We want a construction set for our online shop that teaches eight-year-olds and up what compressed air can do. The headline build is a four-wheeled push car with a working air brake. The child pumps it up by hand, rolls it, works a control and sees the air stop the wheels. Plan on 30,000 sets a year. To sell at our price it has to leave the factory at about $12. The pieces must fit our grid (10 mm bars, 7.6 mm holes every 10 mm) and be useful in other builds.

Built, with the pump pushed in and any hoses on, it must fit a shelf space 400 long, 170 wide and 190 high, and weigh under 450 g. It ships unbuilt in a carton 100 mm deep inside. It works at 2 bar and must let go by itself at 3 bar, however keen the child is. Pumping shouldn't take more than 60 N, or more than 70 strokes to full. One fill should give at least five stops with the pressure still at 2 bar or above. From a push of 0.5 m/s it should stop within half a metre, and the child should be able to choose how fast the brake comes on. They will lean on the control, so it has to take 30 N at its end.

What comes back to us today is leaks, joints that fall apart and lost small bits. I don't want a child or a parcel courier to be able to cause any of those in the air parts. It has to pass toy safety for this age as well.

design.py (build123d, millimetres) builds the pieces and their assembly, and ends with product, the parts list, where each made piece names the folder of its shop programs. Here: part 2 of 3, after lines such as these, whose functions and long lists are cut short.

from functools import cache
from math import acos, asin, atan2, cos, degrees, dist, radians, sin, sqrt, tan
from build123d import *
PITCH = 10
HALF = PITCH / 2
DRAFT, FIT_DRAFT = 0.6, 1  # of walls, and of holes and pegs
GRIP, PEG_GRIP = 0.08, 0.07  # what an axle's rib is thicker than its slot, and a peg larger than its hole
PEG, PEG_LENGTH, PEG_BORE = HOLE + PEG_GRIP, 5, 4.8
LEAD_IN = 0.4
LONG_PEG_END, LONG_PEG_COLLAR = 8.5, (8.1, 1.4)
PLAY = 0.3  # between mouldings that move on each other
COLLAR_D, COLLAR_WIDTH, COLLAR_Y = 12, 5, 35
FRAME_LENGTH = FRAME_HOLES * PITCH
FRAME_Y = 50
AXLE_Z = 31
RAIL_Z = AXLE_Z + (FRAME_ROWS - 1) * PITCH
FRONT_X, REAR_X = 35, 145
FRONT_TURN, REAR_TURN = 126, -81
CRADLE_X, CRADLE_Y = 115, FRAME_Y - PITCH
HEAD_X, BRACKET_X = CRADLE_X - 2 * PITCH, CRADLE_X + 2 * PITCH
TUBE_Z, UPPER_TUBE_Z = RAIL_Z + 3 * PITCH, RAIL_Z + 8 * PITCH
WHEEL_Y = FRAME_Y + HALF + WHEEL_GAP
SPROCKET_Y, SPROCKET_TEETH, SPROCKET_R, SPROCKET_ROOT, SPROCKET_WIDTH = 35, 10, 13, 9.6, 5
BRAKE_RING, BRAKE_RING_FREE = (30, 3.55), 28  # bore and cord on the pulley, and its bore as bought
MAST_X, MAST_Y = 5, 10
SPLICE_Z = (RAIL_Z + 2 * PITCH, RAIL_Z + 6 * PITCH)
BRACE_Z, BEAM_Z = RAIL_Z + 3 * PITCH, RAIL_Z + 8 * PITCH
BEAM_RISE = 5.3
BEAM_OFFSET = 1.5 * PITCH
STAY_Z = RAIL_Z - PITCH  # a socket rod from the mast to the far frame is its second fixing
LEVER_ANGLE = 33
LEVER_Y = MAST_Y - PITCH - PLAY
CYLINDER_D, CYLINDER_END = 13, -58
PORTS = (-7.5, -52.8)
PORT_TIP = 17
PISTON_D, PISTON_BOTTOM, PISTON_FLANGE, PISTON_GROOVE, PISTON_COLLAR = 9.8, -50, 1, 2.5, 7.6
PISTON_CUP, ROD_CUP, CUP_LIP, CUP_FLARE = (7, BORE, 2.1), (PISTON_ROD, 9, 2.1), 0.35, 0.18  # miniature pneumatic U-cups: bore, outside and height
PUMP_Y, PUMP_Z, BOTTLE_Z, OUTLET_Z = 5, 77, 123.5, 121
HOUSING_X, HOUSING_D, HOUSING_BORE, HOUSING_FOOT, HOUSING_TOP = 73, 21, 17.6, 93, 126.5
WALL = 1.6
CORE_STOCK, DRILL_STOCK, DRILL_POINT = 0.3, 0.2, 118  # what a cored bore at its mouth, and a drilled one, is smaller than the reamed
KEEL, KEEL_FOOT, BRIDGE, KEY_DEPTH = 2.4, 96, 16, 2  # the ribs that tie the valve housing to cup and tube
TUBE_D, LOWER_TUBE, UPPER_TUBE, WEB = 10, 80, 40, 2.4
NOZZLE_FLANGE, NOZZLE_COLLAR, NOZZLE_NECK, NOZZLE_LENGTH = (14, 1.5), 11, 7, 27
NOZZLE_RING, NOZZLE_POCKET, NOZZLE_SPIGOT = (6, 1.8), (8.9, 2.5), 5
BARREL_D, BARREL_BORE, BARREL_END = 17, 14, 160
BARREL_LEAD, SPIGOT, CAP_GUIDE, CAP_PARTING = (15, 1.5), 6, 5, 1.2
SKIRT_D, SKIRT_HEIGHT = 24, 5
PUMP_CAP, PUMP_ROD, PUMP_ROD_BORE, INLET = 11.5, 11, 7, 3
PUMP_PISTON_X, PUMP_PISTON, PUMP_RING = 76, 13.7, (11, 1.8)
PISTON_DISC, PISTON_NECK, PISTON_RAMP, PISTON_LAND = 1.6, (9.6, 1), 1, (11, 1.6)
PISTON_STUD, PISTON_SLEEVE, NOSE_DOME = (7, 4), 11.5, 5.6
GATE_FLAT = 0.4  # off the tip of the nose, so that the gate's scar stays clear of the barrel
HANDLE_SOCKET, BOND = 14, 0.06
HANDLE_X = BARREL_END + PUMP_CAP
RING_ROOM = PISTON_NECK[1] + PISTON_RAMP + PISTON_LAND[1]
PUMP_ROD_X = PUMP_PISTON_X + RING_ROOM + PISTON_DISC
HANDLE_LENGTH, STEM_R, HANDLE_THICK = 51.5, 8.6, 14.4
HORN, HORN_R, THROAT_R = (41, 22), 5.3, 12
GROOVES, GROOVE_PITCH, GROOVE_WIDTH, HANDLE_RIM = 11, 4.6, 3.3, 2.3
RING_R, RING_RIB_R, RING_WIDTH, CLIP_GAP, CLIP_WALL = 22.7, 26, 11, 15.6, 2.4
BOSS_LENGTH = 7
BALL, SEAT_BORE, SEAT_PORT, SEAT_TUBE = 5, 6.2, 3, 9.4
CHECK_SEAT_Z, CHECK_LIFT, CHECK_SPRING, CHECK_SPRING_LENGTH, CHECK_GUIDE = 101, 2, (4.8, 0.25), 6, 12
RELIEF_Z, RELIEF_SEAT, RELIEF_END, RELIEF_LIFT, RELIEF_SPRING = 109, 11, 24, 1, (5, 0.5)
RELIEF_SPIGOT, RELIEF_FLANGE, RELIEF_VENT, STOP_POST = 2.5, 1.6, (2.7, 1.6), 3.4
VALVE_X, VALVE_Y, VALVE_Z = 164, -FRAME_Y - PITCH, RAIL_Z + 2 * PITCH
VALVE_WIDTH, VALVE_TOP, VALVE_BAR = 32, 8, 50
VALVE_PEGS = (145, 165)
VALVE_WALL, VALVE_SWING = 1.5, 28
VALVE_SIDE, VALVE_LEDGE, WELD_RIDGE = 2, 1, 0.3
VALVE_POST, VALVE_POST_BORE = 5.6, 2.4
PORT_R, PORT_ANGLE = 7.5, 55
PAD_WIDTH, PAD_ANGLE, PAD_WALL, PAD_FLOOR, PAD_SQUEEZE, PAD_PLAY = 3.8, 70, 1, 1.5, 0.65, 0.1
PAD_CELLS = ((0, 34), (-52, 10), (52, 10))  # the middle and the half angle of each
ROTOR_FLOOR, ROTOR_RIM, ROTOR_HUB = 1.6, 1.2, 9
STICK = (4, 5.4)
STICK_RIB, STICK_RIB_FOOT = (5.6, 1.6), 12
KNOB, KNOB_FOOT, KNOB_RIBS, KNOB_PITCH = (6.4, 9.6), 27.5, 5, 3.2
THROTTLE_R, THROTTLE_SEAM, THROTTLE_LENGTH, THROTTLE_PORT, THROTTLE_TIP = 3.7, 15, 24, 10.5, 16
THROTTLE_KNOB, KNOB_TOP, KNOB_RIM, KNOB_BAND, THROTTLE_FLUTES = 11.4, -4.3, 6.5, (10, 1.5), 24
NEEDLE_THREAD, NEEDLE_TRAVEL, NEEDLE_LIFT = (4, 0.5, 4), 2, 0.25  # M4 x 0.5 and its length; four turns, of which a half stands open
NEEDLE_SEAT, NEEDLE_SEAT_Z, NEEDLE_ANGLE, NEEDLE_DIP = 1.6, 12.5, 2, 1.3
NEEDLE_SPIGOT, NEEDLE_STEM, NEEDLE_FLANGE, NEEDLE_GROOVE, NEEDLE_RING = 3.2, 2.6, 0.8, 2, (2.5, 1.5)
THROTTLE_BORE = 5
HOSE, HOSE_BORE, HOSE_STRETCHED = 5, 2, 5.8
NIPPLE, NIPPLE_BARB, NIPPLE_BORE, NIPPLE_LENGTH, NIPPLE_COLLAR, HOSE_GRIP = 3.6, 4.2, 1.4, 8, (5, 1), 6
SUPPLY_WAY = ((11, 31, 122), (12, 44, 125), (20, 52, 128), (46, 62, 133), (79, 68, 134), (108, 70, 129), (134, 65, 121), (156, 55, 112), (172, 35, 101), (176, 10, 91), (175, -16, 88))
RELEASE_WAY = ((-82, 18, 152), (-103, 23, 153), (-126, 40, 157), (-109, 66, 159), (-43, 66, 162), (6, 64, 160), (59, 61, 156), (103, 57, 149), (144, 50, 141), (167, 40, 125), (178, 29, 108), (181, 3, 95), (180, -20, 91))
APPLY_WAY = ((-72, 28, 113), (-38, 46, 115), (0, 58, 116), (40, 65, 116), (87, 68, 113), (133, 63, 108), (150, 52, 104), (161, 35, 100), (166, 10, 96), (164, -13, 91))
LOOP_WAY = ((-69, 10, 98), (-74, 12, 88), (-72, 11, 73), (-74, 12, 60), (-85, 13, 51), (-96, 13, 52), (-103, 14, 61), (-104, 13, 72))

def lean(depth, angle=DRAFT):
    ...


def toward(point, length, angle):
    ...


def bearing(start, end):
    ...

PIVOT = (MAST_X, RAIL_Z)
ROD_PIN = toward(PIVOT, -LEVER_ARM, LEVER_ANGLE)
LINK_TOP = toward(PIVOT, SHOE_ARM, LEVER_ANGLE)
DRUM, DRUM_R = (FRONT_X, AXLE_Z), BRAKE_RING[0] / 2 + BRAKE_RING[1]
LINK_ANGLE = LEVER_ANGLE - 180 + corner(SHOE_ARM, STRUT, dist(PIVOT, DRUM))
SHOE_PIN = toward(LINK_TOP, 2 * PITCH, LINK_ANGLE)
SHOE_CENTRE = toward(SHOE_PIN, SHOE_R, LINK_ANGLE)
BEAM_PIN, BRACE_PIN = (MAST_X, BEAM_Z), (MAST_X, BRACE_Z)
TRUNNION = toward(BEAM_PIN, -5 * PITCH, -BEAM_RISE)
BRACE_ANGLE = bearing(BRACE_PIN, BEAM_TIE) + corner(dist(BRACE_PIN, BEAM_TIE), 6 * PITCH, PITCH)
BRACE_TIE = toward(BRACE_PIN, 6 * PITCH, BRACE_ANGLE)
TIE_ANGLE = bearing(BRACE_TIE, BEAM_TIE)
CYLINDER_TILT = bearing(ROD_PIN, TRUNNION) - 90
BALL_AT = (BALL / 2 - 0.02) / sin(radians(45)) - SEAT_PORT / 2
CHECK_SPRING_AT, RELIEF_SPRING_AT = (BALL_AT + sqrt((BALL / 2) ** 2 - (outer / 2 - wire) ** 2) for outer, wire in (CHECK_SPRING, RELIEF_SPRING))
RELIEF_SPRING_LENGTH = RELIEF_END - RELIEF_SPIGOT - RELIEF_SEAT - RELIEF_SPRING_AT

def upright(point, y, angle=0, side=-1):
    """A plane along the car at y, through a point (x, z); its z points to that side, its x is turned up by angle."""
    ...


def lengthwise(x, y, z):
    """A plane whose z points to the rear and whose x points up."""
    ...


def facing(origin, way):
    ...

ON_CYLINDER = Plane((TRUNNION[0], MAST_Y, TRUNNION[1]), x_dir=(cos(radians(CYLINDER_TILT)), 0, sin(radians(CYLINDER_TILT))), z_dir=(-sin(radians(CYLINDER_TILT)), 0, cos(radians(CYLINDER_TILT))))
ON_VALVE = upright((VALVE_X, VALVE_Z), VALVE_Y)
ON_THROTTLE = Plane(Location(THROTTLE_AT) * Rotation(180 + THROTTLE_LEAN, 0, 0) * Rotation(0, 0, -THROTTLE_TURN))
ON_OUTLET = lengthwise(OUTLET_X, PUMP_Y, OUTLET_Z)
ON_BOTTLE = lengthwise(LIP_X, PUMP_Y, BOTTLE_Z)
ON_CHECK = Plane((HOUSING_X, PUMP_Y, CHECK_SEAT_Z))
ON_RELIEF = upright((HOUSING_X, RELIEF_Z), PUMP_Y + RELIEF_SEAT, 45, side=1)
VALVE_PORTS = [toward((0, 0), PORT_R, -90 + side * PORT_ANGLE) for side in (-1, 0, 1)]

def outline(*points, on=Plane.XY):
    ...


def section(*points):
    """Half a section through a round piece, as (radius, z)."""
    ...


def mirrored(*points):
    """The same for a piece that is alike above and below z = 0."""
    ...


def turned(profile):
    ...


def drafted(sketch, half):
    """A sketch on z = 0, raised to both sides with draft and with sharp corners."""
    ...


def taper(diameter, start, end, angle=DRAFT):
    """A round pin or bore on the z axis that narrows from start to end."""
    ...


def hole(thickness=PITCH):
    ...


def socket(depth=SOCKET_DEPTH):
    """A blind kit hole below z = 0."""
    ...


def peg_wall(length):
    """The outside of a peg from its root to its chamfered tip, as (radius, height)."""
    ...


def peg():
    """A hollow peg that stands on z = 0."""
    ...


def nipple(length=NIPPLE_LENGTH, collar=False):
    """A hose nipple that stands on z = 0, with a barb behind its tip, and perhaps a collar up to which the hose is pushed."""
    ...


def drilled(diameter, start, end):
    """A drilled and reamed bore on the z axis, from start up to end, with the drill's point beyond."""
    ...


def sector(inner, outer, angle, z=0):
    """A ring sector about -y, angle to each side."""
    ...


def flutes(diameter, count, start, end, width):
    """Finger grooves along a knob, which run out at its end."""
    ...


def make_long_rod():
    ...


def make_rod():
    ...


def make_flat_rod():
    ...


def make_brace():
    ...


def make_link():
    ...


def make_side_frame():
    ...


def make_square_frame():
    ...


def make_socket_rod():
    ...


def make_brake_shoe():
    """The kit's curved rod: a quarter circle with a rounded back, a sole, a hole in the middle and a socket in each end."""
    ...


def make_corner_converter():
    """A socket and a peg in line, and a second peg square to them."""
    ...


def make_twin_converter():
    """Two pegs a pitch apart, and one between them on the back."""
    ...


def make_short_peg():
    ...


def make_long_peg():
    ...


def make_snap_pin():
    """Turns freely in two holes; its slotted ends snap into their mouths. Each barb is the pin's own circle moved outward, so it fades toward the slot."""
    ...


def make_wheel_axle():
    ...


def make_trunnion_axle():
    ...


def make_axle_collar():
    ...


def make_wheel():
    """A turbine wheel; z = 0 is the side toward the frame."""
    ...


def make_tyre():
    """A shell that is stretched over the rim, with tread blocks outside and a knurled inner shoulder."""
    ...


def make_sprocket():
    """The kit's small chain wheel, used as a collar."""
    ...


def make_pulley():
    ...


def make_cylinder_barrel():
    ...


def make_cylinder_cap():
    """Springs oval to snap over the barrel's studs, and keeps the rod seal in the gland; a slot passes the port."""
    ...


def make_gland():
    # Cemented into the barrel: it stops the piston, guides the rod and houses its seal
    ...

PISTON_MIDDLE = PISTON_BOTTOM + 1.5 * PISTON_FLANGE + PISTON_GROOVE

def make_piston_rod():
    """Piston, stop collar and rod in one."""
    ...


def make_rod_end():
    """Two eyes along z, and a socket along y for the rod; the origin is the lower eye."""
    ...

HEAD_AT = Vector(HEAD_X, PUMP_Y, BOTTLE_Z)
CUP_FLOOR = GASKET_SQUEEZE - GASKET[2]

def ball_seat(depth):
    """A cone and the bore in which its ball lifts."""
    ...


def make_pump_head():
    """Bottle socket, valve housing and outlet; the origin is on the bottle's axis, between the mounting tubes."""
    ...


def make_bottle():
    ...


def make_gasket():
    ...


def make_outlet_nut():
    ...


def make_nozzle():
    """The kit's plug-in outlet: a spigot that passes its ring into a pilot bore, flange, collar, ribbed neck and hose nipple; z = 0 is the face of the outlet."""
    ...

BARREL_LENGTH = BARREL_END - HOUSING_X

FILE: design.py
ELBOW_SEAT, ELBOW_SHELF, ELBOW_FLOOR = CHECK_SEAT_Z - PUMP_Z, HOUSING_FOOT - PUMP_Z, BARREL_BORE / 2 + WALL
ELBOW_TOP = ELBOW_SEAT + CHECK_GUIDE
ON_BARREL = facing((0, 0, 0), (-1, 0, 0))
REAMED_TO = -1


def barrel_core():
    """The pump's bore as moulded: a lead-in for the ring, and a dome that the piston's nose fills."""
    mouth = (BARREL_BORE - CORE_STOCK) / 2
    end = mouth - lean(BARREL_LENGTH, 0.55)
    with BuildPart() as feature:
        with BuildSketch(Plane.XZ):
            with BuildLine():
                Polyline((0, end), (0, -BARREL_LENGTH), (BARREL_LEAD[0] / 2, -BARREL_LENGTH), (mouth, BARREL_LEAD[1] - BARREL_LENGTH), (end, 0))
                RadiusArc((end, 0), (0, end), -end)
            make_face()
        revolve(axis=Axis.Z)
    return ON_BARREL * feature.part


def barrel_moulding():
    r, skirt, socket_r, rim = BARREL_D / 2, SKIRT_D / 2, (HOUSING_D + BOND) / 2, ELBOW_SHELF + SKIRT_HEIGHT
    with BuildPart() as piece:
        Sphere(r, rotation=(90, 0, 0))
        revolve(section((0, 0), (r, 0), (r, ELBOW_SHELF - 4), (skirt, ELBOW_SHELF - 1), (skirt, rim), (socket_r + LEAD_IN, rim), (socket_r + 0.05, rim - LEAD_IN), (socket_r, ELBOW_SHELF),
                        (r - 1.3, ELBOW_SHELF), (r - 1.5, ELBOW_FLOOR), (SEAT_TUBE / 2, ELBOW_FLOOR), (SEAT_TUBE / 2 - lean(ELBOW_TOP - ELBOW_FLOOR), ELBOW_TOP), (0, ELBOW_TOP)), Axis.Z)
        with Locations(ON_BARREL):
            add(turned(section((0, 0), (r - 0.2, 0), (r, -PITCH), (r, -BARREL_LENGTH), (0, -BARREL_LENGTH))))
        key = KEEL / 2 + 0.05
        extrude(outline((-key, rim - KEY_DEPTH - 0.1), (key, rim - KEY_DEPTH - 0.1), (key + 0.03, rim - LEAD_IN), (key + LEAD_IN, rim), (-key - LEAD_IN, rim), (-key - 0.03, rim - LEAD_IN),
                        on=Plane.YZ.offset(r)), HALF, dir=(1, 0, 0), mode=Mode.SUBTRACT)
        add(barrel_core(), mode=Mode.SUBTRACT)
        with Locations((0, 0, ELBOW_SEAT)):
            add(ball_seat(CHECK_GUIDE), mode=Mode.SUBTRACT)
        add(taper(SEAT_PORT, ELBOW_SEAT, 0), mode=Mode.SUBTRACT)
    return piece.part


def make_pump_barrel():
    """Barrel and elbow in one: a skirt with a keyway closes the valve housing, and a tube holds the check ball and its spring. The origin is where their axes meet."""
    # Reamed like the cylinder
    with BuildPart() as piece:
        add(barrel_moulding())
        with Locations(ON_BARREL):
            add(drilled(BARREL_BORE, -BARREL_LENGTH, REAMED_TO), mode=Mode.SUBTRACT)
    return piece.part


def plain_tube(outer, bore, length):
    with BuildPart() as piece:
        with BuildSketch():
            Circle(outer / 2)
            Circle(bore / 2, mode=Mode.SUBTRACT)
        extrude(amount=length)
    return piece.part


PUMP_ROD_LENGTH = HANDLE_X + HANDLE_SOCKET - PUMP_ROD_X


def make_pump_rod():
    return plain_tube(PUMP_ROD, PUMP_ROD_BORE, PUMP_ROD_LENGTH)


def pump_rod_socket(depth):
    """A tapered socket for the rod, from its mouth at z = 0 down."""
    floor = (PUMP_ROD + BOND) / 2
    mouth = floor + lean(depth, 0.55)
    return turned(section((0, 0), (mouth + 0.15, 0), (mouth, -LEAD_IN), (floor, -depth), (0, -depth)))


def make_pump_cap():
    """Guides the rod at its outer end and stops the piston's sleeve; air enters by its side holes."""
    r, spigot, guide = BARREL_D / 2, (BARREL_BORE - BOND) / 2, (PUMP_ROD + PLAY) / 2
    room, land = guide + 0.2, PUMP_CAP - CAP_GUIDE
    with BuildPart() as piece:
        revolve(section((room + lean(land + SPIGOT), -SPIGOT), (spigot - 0.25, -SPIGOT), (spigot - 0.06, LEAD_IN - SPIGOT), (spigot, 0), (r - 0.02, 0), (r, CAP_PARTING), (r - lean(PUMP_CAP), PUMP_CAP - 0.2), (r - 0.4, PUMP_CAP),
                        (guide - 0.03, PUMP_CAP), (guide + 0.03, land + 0.5), (room, land)), Axis.Z)
        with Locations(*[facing((0, 0, land - INLET / 2 - 0.5), (side, 0, 0)) for side in (-1, 1)]):
            add(taper(INLET, r, guide - 1, 1), mode=Mode.SUBTRACT)
    return piece.part


def make_pump_piston():
    """Pushed in, its ring rides up on the land and seals; pulled out, the ring falls to the neck and air passes the nose's notches.
    Its sleeve takes the rod, and keeps the piston 30 from the cap's guide at the end of the stroke."""
    r, neck, land, stud = PUMP_PISTON / 2, PISTON_NECK[0] / 2, PISTON_LAND[0] / 2, PISTON_STUD[0] / 2
    floor, tip = RING_ROOM + PISTON_DISC, -PISTON_STUD[1]
    with BuildPart() as piece:
        revolve(section((0, tip), (stud - LEAD_IN, tip), (stud - 0.04, tip + LEAD_IN), (stud, 0), (neck - 0.02, 0), (neck, PISTON_NECK[1]), (land - 0.02, PISTON_NECK[1] + PISTON_RAMP), (land, RING_ROOM),
                        (r - 0.02, RING_ROOM), (r, floor - PISTON_DISC / 2), (r - lean(PISTON_SLEEVE + 1, 0.55), floor + PISTON_SLEEVE), (0, floor + PISTON_SLEEVE)), Axis.Z)
        with Locations((0, 0, floor + PISTON_SLEEVE)):
            add(pump_rod_socket(PISTON_SLEEVE), mode=Mode.SUBTRACT)
        add(taper(PUMP_ROD_BORE, floor, WALL), mode=Mode.SUBTRACT)
        add(taper(2 * (stud - WALL), floor, tip + WALL), mode=Mode.SUBTRACT)
    return piece.part


NOSE_TIP = HOUSING_X - PUMP_PISTON_X - NOSE_DOME + GATE_FLAT


def nose_room():
    r, depth = (PISTON_STUD[0] + BOND) / 2, PISTON_STUD[1] + 0.5
    return turned(section((0, 0), (r + 0.3, 0), (r + 0.02, -0.3), (r - 0.03, -depth), (r - 1.5, -depth - 2), (0, -depth - 2.3)))


def make_pump_nose():
    # Keeps the ring on the piston, and fills the barrel's dome so that only 5 % of the stroke's air stays behind
    r, centre = PUMP_PISTON / 2, HOUSING_X - PUMP_PISTON_X
    with BuildPart() as piece:
        with BuildSketch(Plane.XZ):
            with BuildLine():
                Polyline((0, centre - NOSE_DOME), (0, 0), (r - 0.03, 0), (r, -PISTON_DISC), (NOSE_DOME + 0.1, -PISTON_DISC), (NOSE_DOME, centre))
                RadiusArc((NOSE_DOME, centre), (0, centre - NOSE_DOME), NOSE_DOME)
            make_face()
        revolve(axis=Axis.Z)
        split(bisect_by=Plane.XY.offset(NOSE_TIP))
        add(nose_room(), mode=Mode.SUBTRACT)
        with PolarLocations(r - 0.4, 4, start_angle=45):
            add(taper(3, 0, -PISTON_DISC, 1), mode=Mode.SUBTRACT)
    return piece.part


def handle_outline(inset, z):
    """Stem, two throats, two horns and the back of the handle, drawn in by inset."""
    reach = HANDLE_LENGTH - HORN[0]
    back_r = (reach**2 + HORN[1] ** 2 - HORN_R**2) / (2 * (reach - HORN_R))
    throat_y = STEM_R + THROAT_R
    throat = (HORN[0] - sqrt((THROAT_R + HORN_R) ** 2 - (HORN[1] - throat_y) ** 2), throat_y)
    a = (throat[0], STEM_R - inset)
    b = toward(HORN, HORN_R - inset, bearing(HORN, throat))
    c = toward(HORN, HORN_R - inset, bearing((HANDLE_LENGTH - back_r, 0), HORN))
    start, top = (inset - HANDLE_RIM / 2, STEM_R - inset), (HORN[0], HORN[1] + HORN_R - inset)
    with BuildSketch(Plane.XY.offset(z)) as sketch:
        with BuildLine():
            for side in (1, -1):
                at = [(x, side * y) for x, y in (start, a, b, top, c)]
                Line(at[0], at[1])
                TangentArc(at[1], at[2], tangent=(1, 0))
                ThreePointArc(*at[2:])
            ThreePointArc(c, (HANDLE_LENGTH - inset, 0), (c[0], -c[1]))
            Line(start, (start[0], -start[1]))
        make_face()
    return sketch.sketch


def make_pump_handle():
    """A rounded T, grooved from both sides down to a web, and to the wall of the socket that takes the rod."""
    levels = [STEM_R * sin(asin(HANDLE_THICK / 2 / STEM_R) * step / 3) for step in range(-3, 4)]
    sleeve = PUMP_ROD / 2 + 1.3
    with BuildPart() as piece:
        loft([handle_outline(STEM_R - sqrt(STEM_R**2 - z**2), z) for z in levels])
        extrude(section((-HALF, -PITCH), (lean(PITCH), -PITCH), (0, 0), (lean(PITCH), PITCH), (-HALF, PITCH)), PITCH, both=True, mode=Mode.SUBTRACT)
        with Locations(facing((0, 0, 0), (-1, 0, 0))):
            add(pump_rod_socket(HANDLE_SOCKET), mode=Mode.SUBTRACT)
            add(taper(PUMP_ROD + 0.6, 1, 0, 0), mode=Mode.SUBTRACT)
        with BuildPart(mode=Mode.PRIVATE) as grooves:
            with BuildSketch(Plane.XY.offset(STEM_R)):
                with Locations((HANDLE_LENGTH / 2 + WALL, 0)), GridLocations(0, GROOVE_PITCH, 1, GROOVES):
                    Rectangle(HANDLE_LENGTH, GROOVE_WIDTH)
            extrude(amount=WALL / 2 - STEM_R, taper=1)
            loft([handle_outline(HANDLE_RIM + 0.2, 0), handle_outline(HANDLE_RIM, PITCH)], ruled=True, mode=Mode.INTERSECT)
            mirror(about=Plane.XY)
            with Locations(facing((0, 0, 0), (1, 0, 0))):
                add(turned(section((0, 0), (sleeve, 0), (sleeve, HANDLE_SOCKET + WALL), (0, HANDLE_SOCKET + WALL + 0.3))), mode=Mode.SUBTRACT)
        add(grooves.part, mode=Mode.SUBTRACT)
    return piece.part


BRACKET_TUBE, BRACKET_BOSS, BRACKET_CLIP = TUBE_Z - BOTTLE_Z, UPPER_TUBE_Z - BOTTLE_Z, PUMP_Z - BOTTLE_Z
BRACKET_BORE = LOWER_TUBE / 2 - 15


def make_ring_bracket():
    """A ring round the bottle and a clip on the barrel, with mounting tubes below and two pegs above."""
    half, outer, clip = RING_WIDTH / 2, RING_R + WALL, BARREL_D / 2
    boss = UPPER_TUBE / 2
    with BuildPart() as piece:
        for y, radius in ((0, outer), (BRACKET_CLIP, clip + CLIP_WALL)):
            with Locations((0, y)):
                add(turned(mirrored((radius, 0), (radius - lean(half), half), (0, half))))
        waist = [(7, -RING_R + 1), (4.6, -outer - 1.5), (4.2, -outer - 4), (4.2, BRACKET_CLIP + clip + 5), (5, BRACKET_CLIP + clip + 2.5), (7.5, BRACKET_CLIP + clip - 1.5)]
        add(drafted(outline(*[(-x, y) for x, y in waist], *reversed(waist)), half))
        with BuildSketch():
            Circle(RING_RIB_R)
            Polygon((-RING_RIB_R + 1, BRACKET_TUBE), (RING_RIB_R - 1, BRACKET_TUBE), (RING_RIB_R - 3, -PITCH), (3 - RING_RIB_R, -PITCH), align=None)
            with Locations((BOSS_LENGTH / 2 - boss, BRACKET_BOSS - HALF - 1), (boss - BOSS_LENGTH / 2, BRACKET_BOSS - HALF - 1)):
                Rectangle(BOSS_LENGTH - 1, PITCH + 2)
        extrude(amount=WALL / 2, both=True)
        for side in (-1, 1):
            with Locations(Plane((side * LOWER_TUBE / 2, BRACKET_TUBE, 0), x_dir=(0, -1, 0), z_dir=(side, 0, 0))):
                add(turned(section((0, 0), (TUBE_D / 2, 0), (TUBE_D / 2, -BRACKET_BORE - 2.5), (0, -BRACKET_BORE - 3))))
                add(socket(BRACKET_BORE), mode=Mode.SUBTRACT)
            with Locations(facing((side * boss, BRACKET_BOSS, 0), (side, 0, 0))):
                add(turned(section((0, 0), (TUBE_D / 2, 0), (TUBE_D / 2, 0.2 - BOSS_LENGTH), *[(r, -BOSS_LENGTH - z) for r, z in peg_wall(PEG_LENGTH)], (0, -BOSS_LENGTH - PEG_LENGTH - 0.2))))
                add(socket(PEG_LENGTH + 0.3), mode=Mode.SUBTRACT)
                add(taper(PEG_BORE, 0, -BOSS_LENGTH - PEG_LENGTH - 1), mode=Mode.SUBTRACT)
        revolve(mirrored((RING_R, 0), (RING_R + lean(half), half - LEAD_IN), (RING_R + LEAD_IN, half), (0, half)), Axis.Z, mode=Mode.SUBTRACT)
        with Locations((0, BRACKET_CLIP)):
            add(turned(mirrored((clip - 0.02, 0), (clip - 0.02 + lean(half), half), (0, half))), mode=Mode.SUBTRACT)
        jaw = BRACKET_CLIP - sqrt(clip**2 - (CLIP_GAP / 2) ** 2)
        extrude(outline((-CLIP_GAP / 2, BRACKET_CLIP), (-CLIP_GAP / 2, jaw - 0.6), (-clip - 3, jaw - 3), (-clip - 3, jaw - PITCH), (clip + 3, jaw - PITCH), (clip + 3, jaw - 3), (CLIP_GAP / 2, jaw - 0.6), (CLIP_GAP / 2, BRACKET_CLIP)),
                half, both=True, taper=-DRAFT, mode=Mode.SUBTRACT)
        for side in (-1, 1):
            with BuildSketch(Plane.XY.offset(side * half)):
                with Locations((0, (BRACKET_CLIP + clip - RING_R) / 2)):
                    RectangleRounded(4.2, -BRACKET_CLIP - clip - RING_R - 2 * CLIP_WALL, 1)
            extrude(amount=side * (WALL / 2 - half), taper=1, mode=Mode.SUBTRACT)
    return piece.part


def make_relief_plug():
    # Carries the relief spring and stops its ball; z = 0 is the end of its boss
    r = (SEAT_BORE - BOND) / 2 + lean(RELIEF_END - RELIEF_SEAT - RELIEF_SPIGOT)
    post = RELIEF_SEAT + BALL_AT + BALL / 2 + RELIEF_LIFT - RELIEF_END
    with BuildPart() as piece:
        revolve(section((0, RELIEF_FLANGE), (SEAT_TUBE / 2 - 0.05, RELIEF_FLANGE), (SEAT_TUBE / 2, RELIEF_FLANGE / 2), (SEAT_TUBE / 2 - 0.05, 0),
                        (r + 0.03, 0), (r, 0.3 - RELIEF_SPIGOT), (r - 0.3, -RELIEF_SPIGOT), (STOP_POST / 2, -RELIEF_SPIGOT), (STOP_POST / 2 - 0.1, post), (0, post)), Axis.Z)
        with PolarLocations(RELIEF_VENT[0], 2, start_angle=90):
            add(taper(RELIEF_VENT[1], RELIEF_FLANGE, -RELIEF_SPIGOT - 0.1, 1), mode=Mode.SUBTRACT)
    return piece.part


def make_check_spring():
    return plain_tube(CHECK_SPRING[0], CHECK_SPRING[0] - 2 * CHECK_SPRING[1], CHECK_SPRING_LENGTH)


def make_relief_spring():
    return plain_tube(RELIEF_SPRING[0], RELIEF_SPRING[0] - 2 * RELIEF_SPRING[1], RELIEF_SPRING_LENGTH)


# Lever valve

BAR_Y = RAIL_Z - VALVE_Z
BAR_END = VALVE_WIDTH / 2
VALVE_INSIDE = HALF - VALVE_WALL
ROOM_LOW, ROOM_HIGH = BAR_Y + HALF + 1.4, VALVE_TOP - VALVE_SIDE


def valve_window(grow, z):
    with BuildSketch(Plane.XY.offset(z)) as sketch:
        with Locations((0, (ROOM_LOW + ROOM_HIGH) / 2)):
            RectangleRounded(VALVE_WIDTH - 2 * VALVE_SIDE + 2 * grow, ROOM_HIGH - ROOM_LOW + 2 * grow, 1 + grow)
    return sketch.sketch


def valve_room():
    """The inside of the valve, with the rebate for its plate, the slot for its lever and the pockets of its bar."""
    flank = STICK[0] / 2 / cos(radians(VALVE_SWING))
    low, high = ROOM_HIGH - 1, VALVE_TOP + 1
    with BuildPart() as feature:
        extrude(valve_window(0, -HALF), HALF + VALVE_INSIDE, taper=DRAFT)
        extrude(valve_window(VALVE_LEDGE, -HALF), VALVE_WALL, taper=DRAFT)
        extrude(outline(*[(side * (flank + lean(y, VALVE_SWING) + 0.06), y) for side, y in ((-1, low), (1, low), (1, high), (-1, high))], on=Plane.XY.offset(-HALF)), HALF + VALVE_INSIDE - 0.3, taper=DRAFT)
        with BuildSketch(Plane.XY.offset(-HALF)):
            with Locations(*[(x + PITCH - VALVE_X, BAR_Y) for x in VALVE_PEGS]):
                RectangleRounded(7, 7, 1)
        extrude(amount=HALF + VALVE_INSIDE, taper=1)
    return feature.part


def make_valve_body():
    """A box on a five-unit bar, open toward the car."""
    start = BAR_END - VALVE_BAR
    with BuildPart() as piece:
        add(drafted(outline((start, BAR_Y - HALF), (BAR_END, BAR_Y - HALF), (BAR_END, VALVE_TOP), (-BAR_END, VALVE_TOP), (-BAR_END, BAR_Y + HALF), (start, BAR_Y + HALF)), HALF))
        with Locations(facing((BAR_END, BAR_Y, 0), (1, 0, 0))):
            add(peg())
        with Locations(facing((start, BAR_Y, 0), (-1, 0, 0))):
            add(socket(PITCH - 1), mode=Mode.SUBTRACT)
        with Locations(*[(x - VALVE_X, BAR_Y) for x in VALVE_PEGS]):
            add(hole(), mode=Mode.SUBTRACT)
        add(valve_room(), mode=Mode.SUBTRACT)
        add(taper(VALVE_POST, VALVE_INSIDE + 0.5, -VALVE_INSIDE))
        add(taper(VALVE_POST_BORE, -VALVE_INSIDE, VALVE_INSIDE), mode=Mode.SUBTRACT)
    return piece.part


def make_valve_plate():
    """The face that the pad runs on. A ridge round its rim and one on the body's post melt when it is welded in."""
    foot, crest, middle = -VALVE_INSIDE, WELD_RIDGE - VALVE_INSIDE, VALVE_LEDGE / 2
    post = (VALVE_POST + VALVE_POST_BORE) / 4
    with BuildPart() as piece:
        extrude(valve_window(VALVE_LEDGE - 0.03, -HALF), VALVE_WALL, taper=DRAFT)
        with BuildPart(mode=Mode.PRIVATE) as ridge:
            loft([valve_window(middle + WELD_RIDGE, foot), valve_window(middle + 0.01, crest)], ruled=True)
            loft([valve_window(middle - WELD_RIDGE, foot), valve_window(middle - 0.01, crest)], ruled=True, mode=Mode.SUBTRACT)
        add(ridge.part)
        revolve(section((post - WELD_RIDGE, foot), (post + WELD_RIDGE, foot), (post, crest)), Axis.Z)
        with Locations(*[facing((*port, -HALF), (0, 0, -1)) for port in VALVE_PORTS]):
            add(nipple())
            add(taper(NIPPLE_BORE + 0.1, -VALVE_WALL, NIPPLE_LENGTH), mode=Mode.SUBTRACT)
    return piece.part


def pad_outline(grow, z):
    return sector(PORT_R - PAD_WIDTH / 2 - grow, PORT_R + PAD_WIDTH / 2 + grow, PAD_ANGLE + degrees(grow / PORT_R), z)


ROTOR_BACK, ROTOR_FRONT = PLAY - VALVE_INSIDE, VALVE_INSIDE - 0.03
KNOB_END = KNOB_FOOT + (KNOB_RIBS - 0.4) * KNOB_PITCH
PAD_BACK, PAD_FRONT = -VALVE_INSIDE - PAD_SQUEEZE, ROTOR_FRONT - ROTOR_FLOOR


def pad_pocket():
    """Carries the pad along, and backs its thin walls against the air inside them."""
    with BuildPart() as feature:
        loft([pad_outline(PAD_PLAY + 0.07, ROTOR_BACK), pad_outline(PAD_PLAY, PAD_FRONT)], ruled=True)
    return feature.part


def make_valve_lever():
    """A rotor with a pocket for the pad, and a cross-ribbed stick with a grooved knob."""
    with BuildPart() as piece:
        for end in (ROTOR_BACK, ROTOR_FRONT):
            loft([pad_outline(PAD_PLAY + ROTOR_RIM + 0.05, 0), pad_outline(PAD_PLAY + ROTOR_RIM, end)], ruled=True)
            add(taper(ROTOR_HUB, 0, end))
        with BuildSketch():
            with Locations((0, -PORT_R + PAD_WIDTH / 2 + 0.5)):
                Rectangle(STICK[0], KNOB_END + PORT_R - PAD_WIDTH / 2 - 1, align=(Align.CENTER, Align.MIN))
        extrude(amount=STICK[1] / 2, both=True, taper=DRAFT)
        with BuildSketch():
            with Locations((0, STICK_RIB_FOOT)):
                Rectangle(STICK_RIB[0], KNOB_FOOT + 1 - STICK_RIB_FOOT, align=(Align.CENTER, Align.MIN))
        extrude(amount=STICK_RIB[1] / 2, both=True, taper=DRAFT)
        with BuildSketch(Plane.ZX.offset(KNOB_FOOT + 0.3)):
            Ellipse(KNOB[1] / 2 - 0.7, KNOB[0] / 2 - 0.7)
        extrude(amount=KNOB_END - KNOB_FOOT - 0.6)
        with BuildPart(mode=Mode.PRIVATE) as rib:
            extrude(outline(*[(y * KNOB_PITCH, z) for y, z in ((-0.3, 0), (-0.26, -HALF), (0.26, -HALF), (0.3, 0), (0.26, HALF), (-0.26, HALF))], on=Plane.YZ), HALF, both=True)
            with BuildSketch(Plane.ZX):
                Ellipse(KNOB[1] / 2, KNOB[0] / 2)
            extrude(amount=KNOB_PITCH, both=True, mode=Mode.INTERSECT)
        with Locations(*[(0, KNOB_FOOT + (k + 0.3) * KNOB_PITCH) for k in range(KNOB_RIBS)]):
            add(rib.part)
        add(pad_pocket(), mode=Mode.SUBTRACT)
        for end in (ROTOR_BACK, ROTOR_FRONT):
            add(taper(VALVE_POST + PLAY, end, 0), mode=Mode.SUBTRACT)
    return piece.part


def make_valve_pad():
    # A greased shell of NBR, 50 Shore A: only the lips of three thin-walled cells touch the plate, with 16 N, and the air presses them on further.
    # The middle cell joins the middle port to one of the others; upright, each cell shuts one port
    half, lip = PAD_WIDTH / 2 - PAD_WALL, 0.15
    cell = lambda grow, angle, z: sector(PORT_R - half - grow, PORT_R + half + grow, angle + degrees(grow / PORT_R), z)
    with BuildPart() as piece:
        loft([pad_outline(-lip, PAD_BACK), pad_outline(0.06, PAD_BACK + PAD_SQUEEZE), pad_outline(0, PAD_FRONT)], ruled=True)
        for middle, angle in PAD_CELLS:
            with BuildPart(mode=Mode.PRIVATE) as hollow:
                loft([cell(lip, angle, PAD_BACK), cell(0.06, angle, PAD_BACK + PAD_SQUEEZE), cell(0, angle, PAD_FRONT - PAD_FLOOR)], ruled=True)
            add(hollow.part, rotation=(0, 0, middle), mode=Mode.SUBTRACT)
    return piece.part


# Throttle

NEEDLE_STOP = NEEDLE_THREAD[2] + NEEDLE_TRAVEL - NEEDLE_LIFT
NEEDLE_WAIST = NEEDLE_STOP + NEEDLE_FLANGE + NEEDLE_GROOVE / 2
NEEDLE_COLLAR, NEEDLE_COLLAR_END = THROTTLE_BORE - 0.2, 2 * NEEDLE_WAIST - NEEDLE_STOP
NEEDLE_THREAD_Z, NEEDLE_RELIEF = 1 - NEEDLE_LIFT, (3, 1)
NEEDLE_CONE_Z, NEEDLE_TIP_Z = NEEDLE_SEAT_Z - NEEDLE_LIFT - 1.3, NEEDLE_SEAT_Z - NEEDLE_LIFT + NEEDLE_DIP
SEAT_END = THROTTLE_LENGTH + 2 * HOSE_GRIP


def needle_cone(z):
    """The radius of the needle's point."""
    return NEEDLE_SEAT / 2 - lean(z - NEEDLE_SEAT_Z + NEEDLE_LIFT, NEEDLE_ANGLE)


def throttle_core():
    """The bore as moulded, from the seam up; the needle's collar stops on its shoulder."""
    r, pilot, shoulder = THROTTLE_BORE / 2, NEEDLE_SPIGOT / 2 + 0.08, NEEDLE_THREAD[2]
    mouth = r - 0.03 + lean(THROTTLE_SEAM - shoulder, 0.55)
    return turned(section((0, 0), (pilot - 0.05, 0), (pilot, shoulder), (r - 0.03, shoulder), (mouth, THROTTLE_SEAM - LEAD_IN), (mouth + 0.2, THROTTLE_SEAM), (0, THROTTLE_SEAM)))


def throttle_moulding():
    r = THROTTLE_R
    side = facing((0, 0, THROTTLE_PORT), (1, 0, 0))
    with BuildPart() as piece:
        revolve(section((0, 0), (r - LEAD_IN, 0), (r, LEAD_IN), (r, THROTTLE_SEAM - 0.15), (r - 0.15, THROTTLE_SEAM), (0, THROTTLE_SEAM)), Axis.Z)
        with Locations(side):
            add(turned(section((0, 0), (2.9, 0), (2.9, r + 1.2), (0, r + 1.5))))
        with Locations(side.offset(r + 1)):
            add(nipple(THROTTLE_TIP - r - 1, collar=True))
        add(throttle_core(), mode=Mode.SUBTRACT)
        with Locations(side):
            add(taper(NIPPLE_BORE, THROTTLE_TIP, 0), mode=Mode.SUBTRACT)
    return piece.part


def make_throttle_body():
    """The needle goes in from the seam, and so cannot be screwed out at the top."""
    with BuildPart() as piece:
        add(throttle_moulding())
        Cylinder(NEEDLE_THREAD[0] / 2, NEEDLE_THREAD[2], align=(Align.CENTER, Align.CENTER, Align.MIN), mode=Mode.SUBTRACT)
    return piece.part

def make_throttle_seat():
    """Closes the body at the seam; its bore begins with the needle's cone."""
    r, cone = THROTTLE_R, THROTTLE_SEAM - NEEDLE_SEAT_Z
    spigot, throat = (THROTTLE_BORE - BOND) / 2 - 0.03 + lean(THROTTLE_SEAM - NEEDLE_THREAD[2], 0.55), NEEDLE_SEAT - 2 * lean(cone, NEEDLE_ANGLE)
    with BuildPart() as piece:
        revolve(section((0, NEEDLE_SEAT_Z), (spigot - 0.3, NEEDLE_SEAT_Z), (spigot - 0.02, NEEDLE_SEAT_Z + 0.3), (spigot, THROTTLE_SEAM), (r - 0.15, THROTTLE_SEAM), (r, THROTTLE_SEAM + 0.15),
                        (r, THROTTLE_LENGTH - 0.8), (r - 0.6, THROTTLE_LENGTH - 0.2), (0, THROTTLE_LENGTH)), Axis.Z)
        with Locations(Plane.XY.offset(THROTTLE_LENGTH)):
            add(nipple(SEAT_END - THROTTLE_LENGTH, collar=True))
        add(taper(NEEDLE_SEAT, NEEDLE_SEAT_Z, THROTTLE_SEAM, NEEDLE_ANGLE), mode=Mode.SUBTRACT)
        add(taper(throat, THROTTLE_SEAM, THROTTLE_LENGTH, 0.55), mode=Mode.SUBTRACT)
        add(taper(NIPPLE_BORE, SEAT_END, THROTTLE_LENGTH, 0.55), mode=Mode.SUBTRACT)
    return piece.part


def make_throttle_needle():
    # Spigot, fine thread, collar with the seal's groove, and a point that meters over the first two and a half turns
    spigot, thread, collar, root, stem = (d / 2 for d in (NEEDLE_SPIGOT, NEEDLE_THREAD[0], NEEDLE_COLLAR, NEEDLE_RING[0], NEEDLE_STEM))
    relief, low, high = NEEDLE_STOP - NEEDLE_RELIEF[1], NEEDLE_WAIST - NEEDLE_GROOVE / 2, NEEDLE_WAIST + NEEDLE_GROOVE / 2
    with BuildPart() as piece:
        revolve(section((0, KNOB_TOP), (spigot - 0.3, KNOB_TOP), (spigot, KNOB_TOP + 0.3), (spigot, NEEDLE_THREAD_Z), (thread, NEEDLE_THREAD_Z + thread - spigot), (thread, relief),
                        (NEEDLE_RELIEF[0] / 2, relief), (NEEDLE_RELIEF[0] / 2, NEEDLE_STOP), (collar, NEEDLE_STOP), (collar, low), (root, low), (root, high), (collar, high),
                        (collar, NEEDLE_COLLAR_END), (stem, NEEDLE_COLLAR_END), (stem, NEEDLE_CONE_Z - 0.5), (needle_cone(NEEDLE_CONE_Z), NEEDLE_CONE_Z),
                        (needle_cone(NEEDLE_TIP_Z), NEEDLE_TIP_Z), (0, NEEDLE_TIP_Z)), Axis.Z)
    return piece.part


def knob_room():
    return taper(2 * THROTTLE_R + 0.5, KNOB_RIM, -NEEDLE_LIFT)


def make_throttle_knob():
    """A fluted cap. It is cemented on resting on the body while the needle is seated, so it stops the needle from wedging."""
    r, band, step = THROTTLE_KNOB / 2, KNOB_BAND[0] / 2, KNOB_RIM - KNOB_BAND[1]
    hub = NEEDLE_SPIGOT / 2 + 1.3
    with BuildPart() as piece:
        revolve(section((0, KNOB_TOP), (r - 0.4, KNOB_TOP), (r - 0.1, KNOB_TOP + 0.3), (r, step), (band + 0.05, step), (band, KNOB_RIM), (0, KNOB_RIM)), Axis.Z)
        add(flutes(THROTTLE_KNOB, THROTTLE_FLUTES, step - 0.5, KNOB_TOP, 0.9), mode=Mode.SUBTRACT)
        add(knob_room(), mode=Mode.SUBTRACT)
        revolve(section((hub, KNOB_TOP), (hub + 1.2, KNOB_TOP), (hub + 1.15, -WALL), (hub + 0.05, -WALL)), Axis.Z, mode=Mode.SUBTRACT)
        add(taper(NEEDLE_SPIGOT + BOND + 0.04, 0, KNOB_TOP, 0.55), mode=Mode.SUBTRACT)
    return piece.part


# Bought parts

def o_ring(bore, cord):
    with BuildPart() as piece:
        Torus((bore + cord) / 2, cord / 2)
    return piece.part


def u_cup(bore, outer, height):
    """A lip seal with its heel on z = 0; its lips are drawn as they stand free."""
    inner, outside, heel = bore / 2, outer / 2, height * 0.4
    with BuildPart() as piece:
        revolve(section((inner + 0.05, 0), (outside - 0.05, 0), (outside - 0.05, heel), (outside + CUP_FLARE, height - 0.2), (outside, height), (outside + CUP_FLARE - CUP_LIP, height),
                        (outside - 0.1 - CUP_LIP, heel), (inner + 0.1 + CUP_LIP, heel), (inner - CUP_FLARE + CUP_LIP, height), (inner, height), (inner - CUP_FLARE, height - 0.2), (inner + 0.05, heel)), Axis.Z)
    return piece.part


def make_ball():
    with BuildPart() as piece:
        Sphere(BALL / 2)
    return piece.part


def tip(plane, point, way):
    """The tip of a nipple and the way that it points, in the car's frame."""
    at = plane.from_local_coords(point)
    return at, plane.from_local_coords(Vector(point) + Vector(way)) - at


VALVE_TIPS = [tip(ON_VALVE, (*port, -HALF - NIPPLE_LENGTH), (0, 0, -1)) for port in VALVE_PORTS]
CYLINDER_TIPS = [tip(ON_CYLINDER, (-PORT_TIP, 0, z), (-1, 0, 0)) for z in PORTS]
NOZZLE_TIP = tip(ON_OUTLET, (0, 0, -NOZZLE_LENGTH), (0, 0, -1))
THROTTLE_TIPS = [tip(ON_THROTTLE, (THROTTLE_TIP, 0, THROTTLE_PORT), (1, 0, 0)), tip(ON_THROTTLE, (0, 0, SEAT_END), (0, 0, 1))]


def hose(start, way, end):
    """Its ends are stretched over the nipples."""
    (first, out), (last, back) = start, end
    bore, outer, gap = (NIPPLE - GRIP) / 2, HOSE_STRETCHED / 2, 0.3
    with BuildPart() as piece:
        with BuildLine(mode=Mode.PRIVATE) as path:
            Spline(first + out * gap, *way, last + back * gap, tangents=(out, -back), tangent_scalars=(1, 1))
        with BuildSketch(facing(first + out * gap, out)):
            Circle(HOSE / 2)
            Circle(HOSE_BORE / 2, mode=Mode.SUBTRACT)
        sweep(path=path.edge())
        with Locations(facing(first, out), facing(last, back)):
            add(turned(section((bore, -HOSE_GRIP), (outer, -HOSE_GRIP), (outer, 0.5), (HOSE / 2 - 0.3, 1.5), (bore, 1.5))))
    return piece.part


def make_supply_hose():
    return hose(NOZZLE_TIP, SUPPLY_WAY, VALVE_TIPS[1])


def make_release_hose():
    return hose(CYLINDER_TIPS[0], RELEASE_WAY, VALVE_TIPS[2])


def make_apply_hose():
    return hose(THROTTLE_TIPS[0], APPLY_WAY, VALVE_TIPS[0])


def make_loop_hose():
    return hose(CYLINDER_TIPS[1], LOOP_WAY, THROTTLE_TIPS[1])


if __name__ == "__main__":
    side_frame, square_frame, long_rod, plain_rod, flat_rod, brace, link = make_side_frame(), make_square_frame(), make_long_rod(), make_rod(), make_flat_rod(), make_brace(), make_link()
    short_peg, long_peg, snap_pin, corner_converter, twin_converter = make_short_peg(), make_long_peg(), make_snap_pin(), make_corner_converter(), make_twin_converter()
    wheel_axle, wheel, tyre, sprocket, ball = make_wheel_axle(), make_wheel(), make_tyre(), make_sprocket(), make_ball()
    socket_rod, piston_seal = make_socket_rod(), u_cup(*PISTON_CUP)

    SIDES = (-1, 1)
    AXLES = (((FRONT_X, AXLE_Z), FRONT_TURN), ((REAR_X, AXLE_Z), REAR_TURN))
    wheels = [upright(centre, side * WHEEL_Y, turn, side) for centre, turn in AXLES for side in SIDES]
    on_pump = lambda x: lengthwise(x, PUMP_Y, PUMP_Z)
    across = lambda x: Plane((x, 0, AXLE_Z), x_dir=(0, 1, 0), z_dir=(1, 0, 0))

    assembly = Compound(children=[
        *[upright((FRAME_LENGTH / 2, (AXLE_Z + RAIL_Z) / 2), side * FRAME_Y) * side_frame for side in SIDES],  # Side frame
        across(-HALF) * long_rod,  # Long rod-1
        across(FRAME_LENGTH + HALF) * long_rod,  # Long rod-2
        upright((MAST_X, AXLE_Z + 5 * PITCH), MAST_Y, 90) * long_rod,  # Long rod-3
        *[upright((MAST_X, AXLE_Z), MAST_Y + side * PITCH) * corner_converter for side in SIDES],  # Corner converter
        *[upright((MAST_X, BEAM_Z - 3 * PITCH), MAST_Y + side * 0.75 * PITCH, 90) * flat_rod for side in SIDES],  # Flat rod
        *[upright(toward(BEAM_PIN, -PITCH, -BEAM_RISE), MAST_Y + side * BEAM_OFFSET, -BEAM_RISE) * plain_rod for side in SIDES],  # Rod
        *[upright(toward(BRACE_PIN, 3 * PITCH, BRACE_ANGLE), MAST_Y + side * BEAM_OFFSET, BRACE_ANGLE) * brace for side in SIDES],  # Brace
        *[upright(toward(BRACE_TIE, HALF, TIE_ANGLE), MAST_Y + side * (BEAM_OFFSET + HALF), TIE_ANGLE, side) * twin_converter for side in SIDES],  # Twin converter
        upright((CRADLE_X, RAIL_Z + 2 * PITCH), -CRADLE_Y, -90) * square_frame,  # Square frame-1
        upright((CRADLE_X, TUBE_Z), FRAME_Y, 90) * square_frame,  # Square frame-2
        *[upright((x, RAIL_Z + PITCH), FRAME_Y + PITCH, 90) * link for x in (HEAD_X, BRACKET_X)],  # Link
        upright((FRAME_LENGTH + 1.5 * PITCH, RAIL_Z), -FRAME_Y) * socket_rod,  # Socket rod-1
        Plane((MAST_X, (MAST_Y + FRAME_Y) / 2, STAY_Z), x_dir=(0, 1, 0), z_dir=(1, 0, 0)) * socket_rod,  # Socket rod-2

        upright(toward(PIVOT, -PITCH, LEVER_ANGLE), LEVER_Y, LEVER_ANGLE) * plain_rod,  # Rod-3
        *[upright(toward(LINK_TOP, PITCH, LINK_ANGLE), LEVER_Y + side * PITCH, LINK_ANGLE) * link for side in SIDES],  # Link
        upright(SHOE_CENTRE, LEVER_Y, LINK_ANGLE + 135) * make_brake_shoe(),  # Brake shoe-1
        *[upright(point, LEVER_Y + HALF + PLAY / 2, angle) * snap_pin for point, angle in ((PIVOT, LEVER_ANGLE), (ROD_PIN, CYLINDER_TILT))],  # Snap pin

        *[lengthwise(0, side * FRAME_Y, AXLE_Z) * short_peg for side in SIDES],  # Short peg
        upright((MAST_X, AXLE_Z), MAST_Y - HALF) * short_peg,  # Short peg-3
        *[upright((MAST_X, z), MAST_Y + side * HALF, side=side) * short_peg for side in SIDES for z in SPLICE_Z],  # Short peg
        *[upright((MAST_X, STAY_Z), y) * short_peg for y in (MAST_Y + HALF, FRAME_Y - HALF)],  # Short peg
        *[upright(point, LEVER_Y + side * HALF, side=side) * long_peg for side in SIDES for point in (LINK_TOP, SHOE_PIN)],  # Blue peg
        *[upright((x, z), y, side=-1 if y < 0 else 1) * long_peg for y, z in ((HALF - FRAME_Y, RAIL_Z), (HALF - CRADLE_Y, TUBE_Z), (FRAME_Y - HALF, TUBE_Z), (FRAME_Y + HALF, RAIL_Z), (FRAME_Y + HALF, RAIL_Z + 2 * PITCH)) for x in (HEAD_X, BRACKET_X)],  # Blue peg
        *[upright((MAST_X, z), MAST_Y + side * PITCH, side=side) * long_peg for side in SIDES for z in (BEAM_Z, BRACE_Z)],  # Long peg
        *[upright((x, RAIL_Z), VALVE_Y + HALF) * long_peg for x in VALVE_PEGS],  # Long peg

        *[upright(centre, 0, turn) * wheel_axle for centre, turn in AXLES],  # Wheel axle
        *[place * wheel for place in wheels],  # Wheel
        *[place * tyre for place in wheels],  # Tyre
        *[upright(DRUM, side * SPROCKET_Y, FRONT_TURN + 90) * sprocket for side in SIDES],  # Sprocket
        upright(DRUM, 0, FRONT_TURN) * make_pulley(),  # Pulley-1
        upright(DRUM, 0) * o_ring(*BRAKE_RING),  # Brake ring-1

        ON_CYLINDER * make_cylinder_barrel(),  # Cylinder barrel-1
        upright(TRUNNION, MAST_Y - 2, CYLINDER_TILT) * make_trunnion_axle(),  # Trunnion axle-1
        upright(TRUNNION, COLLAR_Y, CYLINDER_TILT) * make_axle_collar(),  # Axle collar-1
        ON_CYLINDER * make_cylinder_cap(),  # Cylinder cap-1
        ON_CYLINDER.offset(CYLINDER_END) * make_gland(),  # Gland-1
        ON_CYLINDER.offset(CYLINDER_END) * u_cup(*ROD_CUP),  # Rod seal-1
        ON_CYLINDER * make_piston_rod(),  # Piston rod-1
        *[ON_CYLINDER.offset(PISTON_MIDDLE + side * PISTON_FLANGE / 2).location * Rotation(90 - side * 90, 0, 0) * piston_seal for side in SIDES],  # Piston seal
        upright(ROD_PIN, MAST_Y, CYLINDER_TILT) * make_rod_end(),  # Rod end-1

        Location(HEAD_AT) * make_pump_head(),  # Pump head-1
        Plane((BRACKET_X, PUMP_Y, BOTTLE_Z), x_dir=(0, 1, 0), z_dir=(1, 0, 0)) * make_ring_bracket(),  # Ring bracket-1
        ON_BOTTLE * make_bottle(),  # Bottle-1
        ON_BOTTLE.offset(CUP_FLOOR) * make_gasket(),  # Gasket-1
        ON_OUTLET * make_nozzle(),  # Nozzle-1
        ON_OUTLET.offset(NOZZLE_RING[1] / 2) * o_ring(*NOZZLE_RING),  # Nozzle seal-1
        ON_OUTLET * make_outlet_nut(),  # Outlet nut-1
        Location((HOUSING_X, PUMP_Y, PUMP_Z)) * make_pump_barrel(),  # Pump barrel-1
        Plane((BARREL_END, PUMP_Y, PUMP_Z), x_dir=(0, 1, 0), z_dir=(1, 0, 0)) * make_pump_cap(),  # Pump cap-1
        on_pump(PUMP_PISTON_X) * make_pump_piston(),  # Pump piston-1
        on_pump(PUMP_PISTON_X) * make_pump_nose(),  # Pump nose-1
        on_pump(PUMP_ROD_X - PISTON_DISC - PUMP_RING[1] / 2) * o_ring(*PUMP_RING),  # Pump seal-1
        on_pump(PUMP_ROD_X) * make_pump_rod(),  # Pump rod-1
        upright((HANDLE_X, PUMP_Z), PUMP_Y) * make_pump_handle(),  # Pump handle-1
        *[seat.offset(BALL_AT) * ball for seat in (ON_CHECK, ON_RELIEF)],  # Ball
        ON_CHECK.offset(CHECK_SPRING_AT) * make_check_spring(),  # Check spring-1
        ON_RELIEF.offset(RELIEF_SPRING_AT) * make_relief_spring(),  # Relief spring-1
        ON_RELIEF.offset(RELIEF_END - RELIEF_SEAT) * make_relief_plug(),  # Relief plug-1

        ON_VALVE * make_valve_body(),  # Valve body-1
        ON_VALVE * make_valve_plate(),  # Valve plate-1
        ON_VALVE * make_valve_lever(),  # Valve lever-1
        ON_VALVE * make_valve_pad(),  # Valve pad-1
        ON_THROTTLE * make_throttle_body(),  # Throttle body-1
        ON_THROTTLE * make_throttle_needle(),  # Throttle needle-1
        ON_THROTTLE * make_throttle_seat(),  # Throttle seat-1
        ON_THROTTLE * make_throttle_knob(),  # Throttle knob-1
        ON_THROTTLE.offset(NEEDLE_WAIST) * o_ring(*NEEDLE_RING),  # Needle seal-1
        make_supply_hose(),  # Supply hose-1
        make_release_hose(),  # Release hose-1
        make_apply_hose(),  # Apply hose-1
        make_loop_hose(),  # Loop hose-1
    ])

    BLACK, BLUE = "#141414 plastic", "clear #2f8fdc plastic"
    ABS, POM, PC = "ABS", "acetal (POM)", "PC"
    MADE = {
        "Side frame": (ABS, BLACK), "Square frame": (ABS, BLACK), "Long rod": (ABS, BLACK), "Rod": (ABS, BLACK), "Flat rod": (ABS, BLACK), "Brace": (ABS, BLACK),
        "Link": (ABS, BLACK), "Socket rod": (ABS, BLACK), "Corner converter": (ABS, BLACK), "Twin converter": (ABS, BLACK), "Brake shoe": (ABS, "white plastic"),
        "Short peg": (POM, "#2a7fd0 plastic"), "Long peg": (POM, "#d8222a plastic"), "Wheel axle": (POM, BLACK), "Trunnion axle": (POM, BLACK), "Axle collar": (POM, BLACK),
        "Wheel": (ABS, "white plastic"), "Tyre": ("TPE", "black rubber"), "Sprocket": (POM, BLACK), "Pulley": (ABS, "#e6d437 plastic"),
        "Cylinder barrel": (PC, BLUE), "Cylinder cap": (POM, BLACK), "Gland": (ABS, BLACK), "Piston rod": (ABS, BLACK), "Rod end": (ABS, BLACK),
        "Pump head": (ABS, BLACK), "Ring bracket": (ABS, BLACK), "Bottle": ("PET", BLUE), "Gasket": ("rubber NBR", "black rubber"), "Nozzle": (ABS, BLACK), "Outlet nut": (ABS, BLACK),
        "Pump barrel": (PC, BLUE), "Pump cap": (ABS, BLACK), "Pump piston": (ABS, BLACK), "Pump nose": (ABS, BLACK), "Pump rod": (ABS, BLACK), "Pump handle": (ABS, BLACK),
        "Check spring": ("stainless steel 304", "stainless steel"), "Relief spring": ("stainless steel 304", "stainless steel"), "Relief plug": (ABS, BLACK),
        "Valve body": (ABS, BLACK), "Valve plate": (ABS, BLACK), "Valve lever": ("PA6-GF30", BLACK), "Valve pad": ("rubber NBR", "black rubber"),
        "Throttle seat": (PC, "clear"), "Throttle knob": (PC, "clear"),
    }
    # Every moving seal, its bore and its rod are greased with silicone grease
    CUPS = {"Rod seal": ROD_CUP, "Piston seal": PISTON_CUP}
    RINGS = {"Nozzle seal": NOZZLE_RING, "Pump seal": PUMP_RING, "Needle seal": NEEDLE_RING}
    HOSES = ("Supply hose", "Release hose", "Apply hose", "Loop hose")

    def copies(name, *numbers):
        return [f"{name}-{number}" for number in numbers]

    def put(names, way=None, travel=None, **more):
        step = {"put": [names] if isinstance(names, str) else names, **more}
        return {**step, "from": list(way), "travel": travel} if way else step

    def stop(joint, at, *between):
        return {"joint": joint, "at": at, "between": [f"{name}-1" if name[-1].isalpha() else name for name in between]}

    def threaded(folder, male, start, end):
        thread = {"male": male, "d": NEEDLE_THREAD[0], "pitch": NEEDLE_THREAD[1], "from": [0, 0, start], "to": [0, 0, end]}
        return {"folder": folder, "material": PC, "finish": "clear", "threads": [thread]}

    def spot(plane, z=0):
        return list(plane.offset(z).origin)

    # What each peg goes into
    SHORT_PEGS = [
        ("Side frame-1", "Long rod-1"), ("Side frame-2", "Long rod-1"), ("Corner converter-1", "Long rod-3"),
        *2 * [("Flat rod-1", "Long rod-3")], *2 * [("Flat rod-2", "Long rod-3")], ("Socket rod-2", "Long rod-3"), ("Socket rod-2", "Side frame-2"),
    ]
    BLUE_PEGS = [
        ("Link-3", "Rod-3"), ("Link-3", "Brake shoe-1"), ("Link-4", "Rod-3"), ("Link-4", "Brake shoe-1"),
        *2 * [("Side frame-1", "Square frame-1")],
        *[(square, holder) for square in copies("Square frame", 1, 2) for holder in ("Pump head-1", "Ring bracket-1")],
        *[(held, tie) for held in ("Side frame-2", "Square frame-2") for tie in copies("Link", 1, 2)],
    ]
    LONG_PEGS = [("Flat rod-1", "Rod-1"), ("Flat rod-1", "Brace-1"), ("Flat rod-2", "Rod-2"), ("Flat rod-2", "Brace-2"), ("Side frame-1", "Valve body-1"), ("Socket rod-1", "Valve body-1")]
    PRESSED = [
        *[(f"Short peg-{n}", held) for n, pair in enumerate(SHORT_PEGS, 1) for held in pair],
        *[(f"Blue peg-{n}", held) for n, pair in enumerate(BLUE_PEGS, 1) for held in pair],
        *[(f"Long peg-{n}", held) for n, pair in enumerate(LONG_PEGS, 1) for held in pair],
        ("Side frame-1", "Long rod-2"), ("Side frame-2", "Long rod-2"), ("Side frame-1", "Socket rod-1"),
        ("Corner converter-1", "Long rod-1"), ("Corner converter-2", "Long rod-1"), ("Corner converter-2", "Long rod-3"),
        *[(f"Twin converter-{n}", f"{held}-{n}") for n in (1, 2) for held in ("Rod", "Brace")],
        *[(f"Wheel axle-{(n + 1) // 2}", f"Wheel-{n}") for n in (1, 2, 3, 4)], *[(f"Wheel-{n}", f"Tyre-{n}") for n in (1, 2, 3, 4)],
        *[("Wheel axle-1", hub) for hub in ("Sprocket-1", "Sprocket-2", "Pulley-1")], ("Trunnion axle-1", "Cylinder barrel-1"), ("Trunnion axle-1", "Axle collar-1"),
        ("Nozzle-1", "Supply hose-1"), ("Throttle body-1", "Apply hose-1"), ("Throttle seat-1", "Loop hose-1"),
        *[("Valve plate-1", f"{name} hose-1") for name in ("Supply", "Release", "Apply")],
    ]
    BONDED = [
        ("Piston rod", "Rod end"), ("Gland", "Cylinder barrel"), ("Pump barrel", "Pump head"), ("Pump cap", "Pump barrel"), ("Pump nose", "Pump piston"), ("Pump piston", "Pump rod"),
        ("Pump handle", "Pump rod"), ("Relief plug", "Pump head"), ("Outlet nut", "Pump head"), ("Throttle seat", "Throttle body"), ("Throttle knob", "Throttle needle"),
    ]

    FRONT, REAR, NEAR, FAR, UP, DOWN = (-1, 0, 0), (1, 0, 0), (0, -1, 0), (0, 1, 0), (0, 0, 1), (0, 0, -1)
    RETRACT, EXTEND, INTO_THROTTLE = tuple(ON_CYLINDER.z_dir), tuple(-ON_CYLINDER.z_dir), tuple(ON_THROTTLE.z_dir)
    OUT_OF_THROTTLE = tuple(-ON_THROTTLE.z_dir)
    THROTTLE_OPEN, THROTTLE_SHUT = (360 * way / NEEDLE_THREAD[1] for way in (NEEDLE_LIFT - NEEDLE_TRAVEL, NEEDLE_LIFT))
    OFF_SHORT_END, OFF_LONG_END = ([[0, end + 1, 0], [0, 0, 120]] for end in (PEG_LENGTH, LONG_PEG_END))

    product = {
        "name": "Pneumatic brake car, construction-kit model",
        "yearly": 30000,
        "pieces": {
            **{name: {"folder": name.lower().replace(" ", "_"), "material": material, "finish": finish} for name, (material, finish) in MADE.items()},
            "Blue peg": {"folder": "long_peg", "material": POM, "finish": MADE["Short peg"][1]},
            "Snap pin": {"folder": "snap_pin", "material": POM, "finish": BLACK, "flexible": True},
            "Throttle body": threaded("throttle_body", False, 0, NEEDLE_THREAD[2]),
            "Throttle needle": threaded("throttle_needle", True, NEEDLE_THREAD_Z, NEEDLE_STOP - NEEDLE_RELIEF[1]),
            **{name: {"bought": "pneumatic U-cup lip seal {} x {} x {}, NBR 70 Shore A, silicone greased".format(*cup), "material": "rubber NBR", "finish": "black rubber"} for name, cup in CUPS.items()},
            **{name: {"bought": f"ORING {bore}x{cord}", "material": "rubber NBR", "finish": "black rubber"} for name, (bore, cord) in RINGS.items()},
            **{name: {"bought": f"silicone hose {HOSE} x {HOSE_BORE}, 60 Shore A, cut to length", "material": "silicone", "finish": "#e8e8e8 rubber", "flexible": True, "tube": HOSE} for name in HOSES},
            "Brake ring": {"bought": f"O-ring {BRAKE_RING_FREE} x {BRAKE_RING[1]}, stretched to {BRAKE_RING[0]} on its pulley", "material": "rubber NBR", "finish": "black rubber"},
            "Ball": {"bought": f"NBR valve ball {BALL} mm, 70 Shore A", "material": "rubber NBR", "finish": "black rubber"},
        },
        "bodies": {
            "chassis": ["Side frame-1"],
            "front axle": ["Wheel axle-1", *copies("Wheel", 1, 2), *copies("Tyre", 1, 2), *copies("Sprocket", 1, 2), "Pulley-1", "Brake ring-1"],
            "rear axle": ["Wheel axle-2", *copies("Wheel", 3, 4), *copies("Tyre", 3, 4)],
            "lever": ["Rod-3", *copies("Link", 3, 4), "Brake shoe-1", *copies("Blue peg", 1, 2, 3, 4)],
            "cylinder": ["Cylinder barrel-1", "Trunnion axle-1", "Axle collar-1", "Cylinder cap-1", "Gland-1", "Rod seal-1"],
            "piston": ["Piston rod-1", *copies("Piston seal", 1, 2), "Rod end-1", "Snap pin-2"],
            "plunger": ["Pump piston-1", "Pump nose-1", "Pump seal-1", "Pump rod-1", "Pump handle-1"],
            "rotor": ["Valve lever-1", "Valve pad-1"],
            "needle": ["Throttle needle-1", "Throttle knob-1", "Needle seal-1"],
            "check ball": ["Ball-1"],
            "relief ball": ["Ball-2"],
        },
        "joins": [
            *[[a, b, "press"] for a, b in PRESSED],
            *[[f"{a}-1", f"{b}-1", "glue"] for a, b in BONDED],  # with solvent cement
            ["Snap pin-1", "Long rod-3", "snap"], ["Snap pin-2", "Rod end-1", "snap"], ["Cylinder cap-1", "Cylinder barrel-1", "snap"], ["Ring bracket-1", "Pump barrel-1", "snap"],
            ["Valve plate-1", "Valve body-1", "weld"],  # by ultrasound
        ],
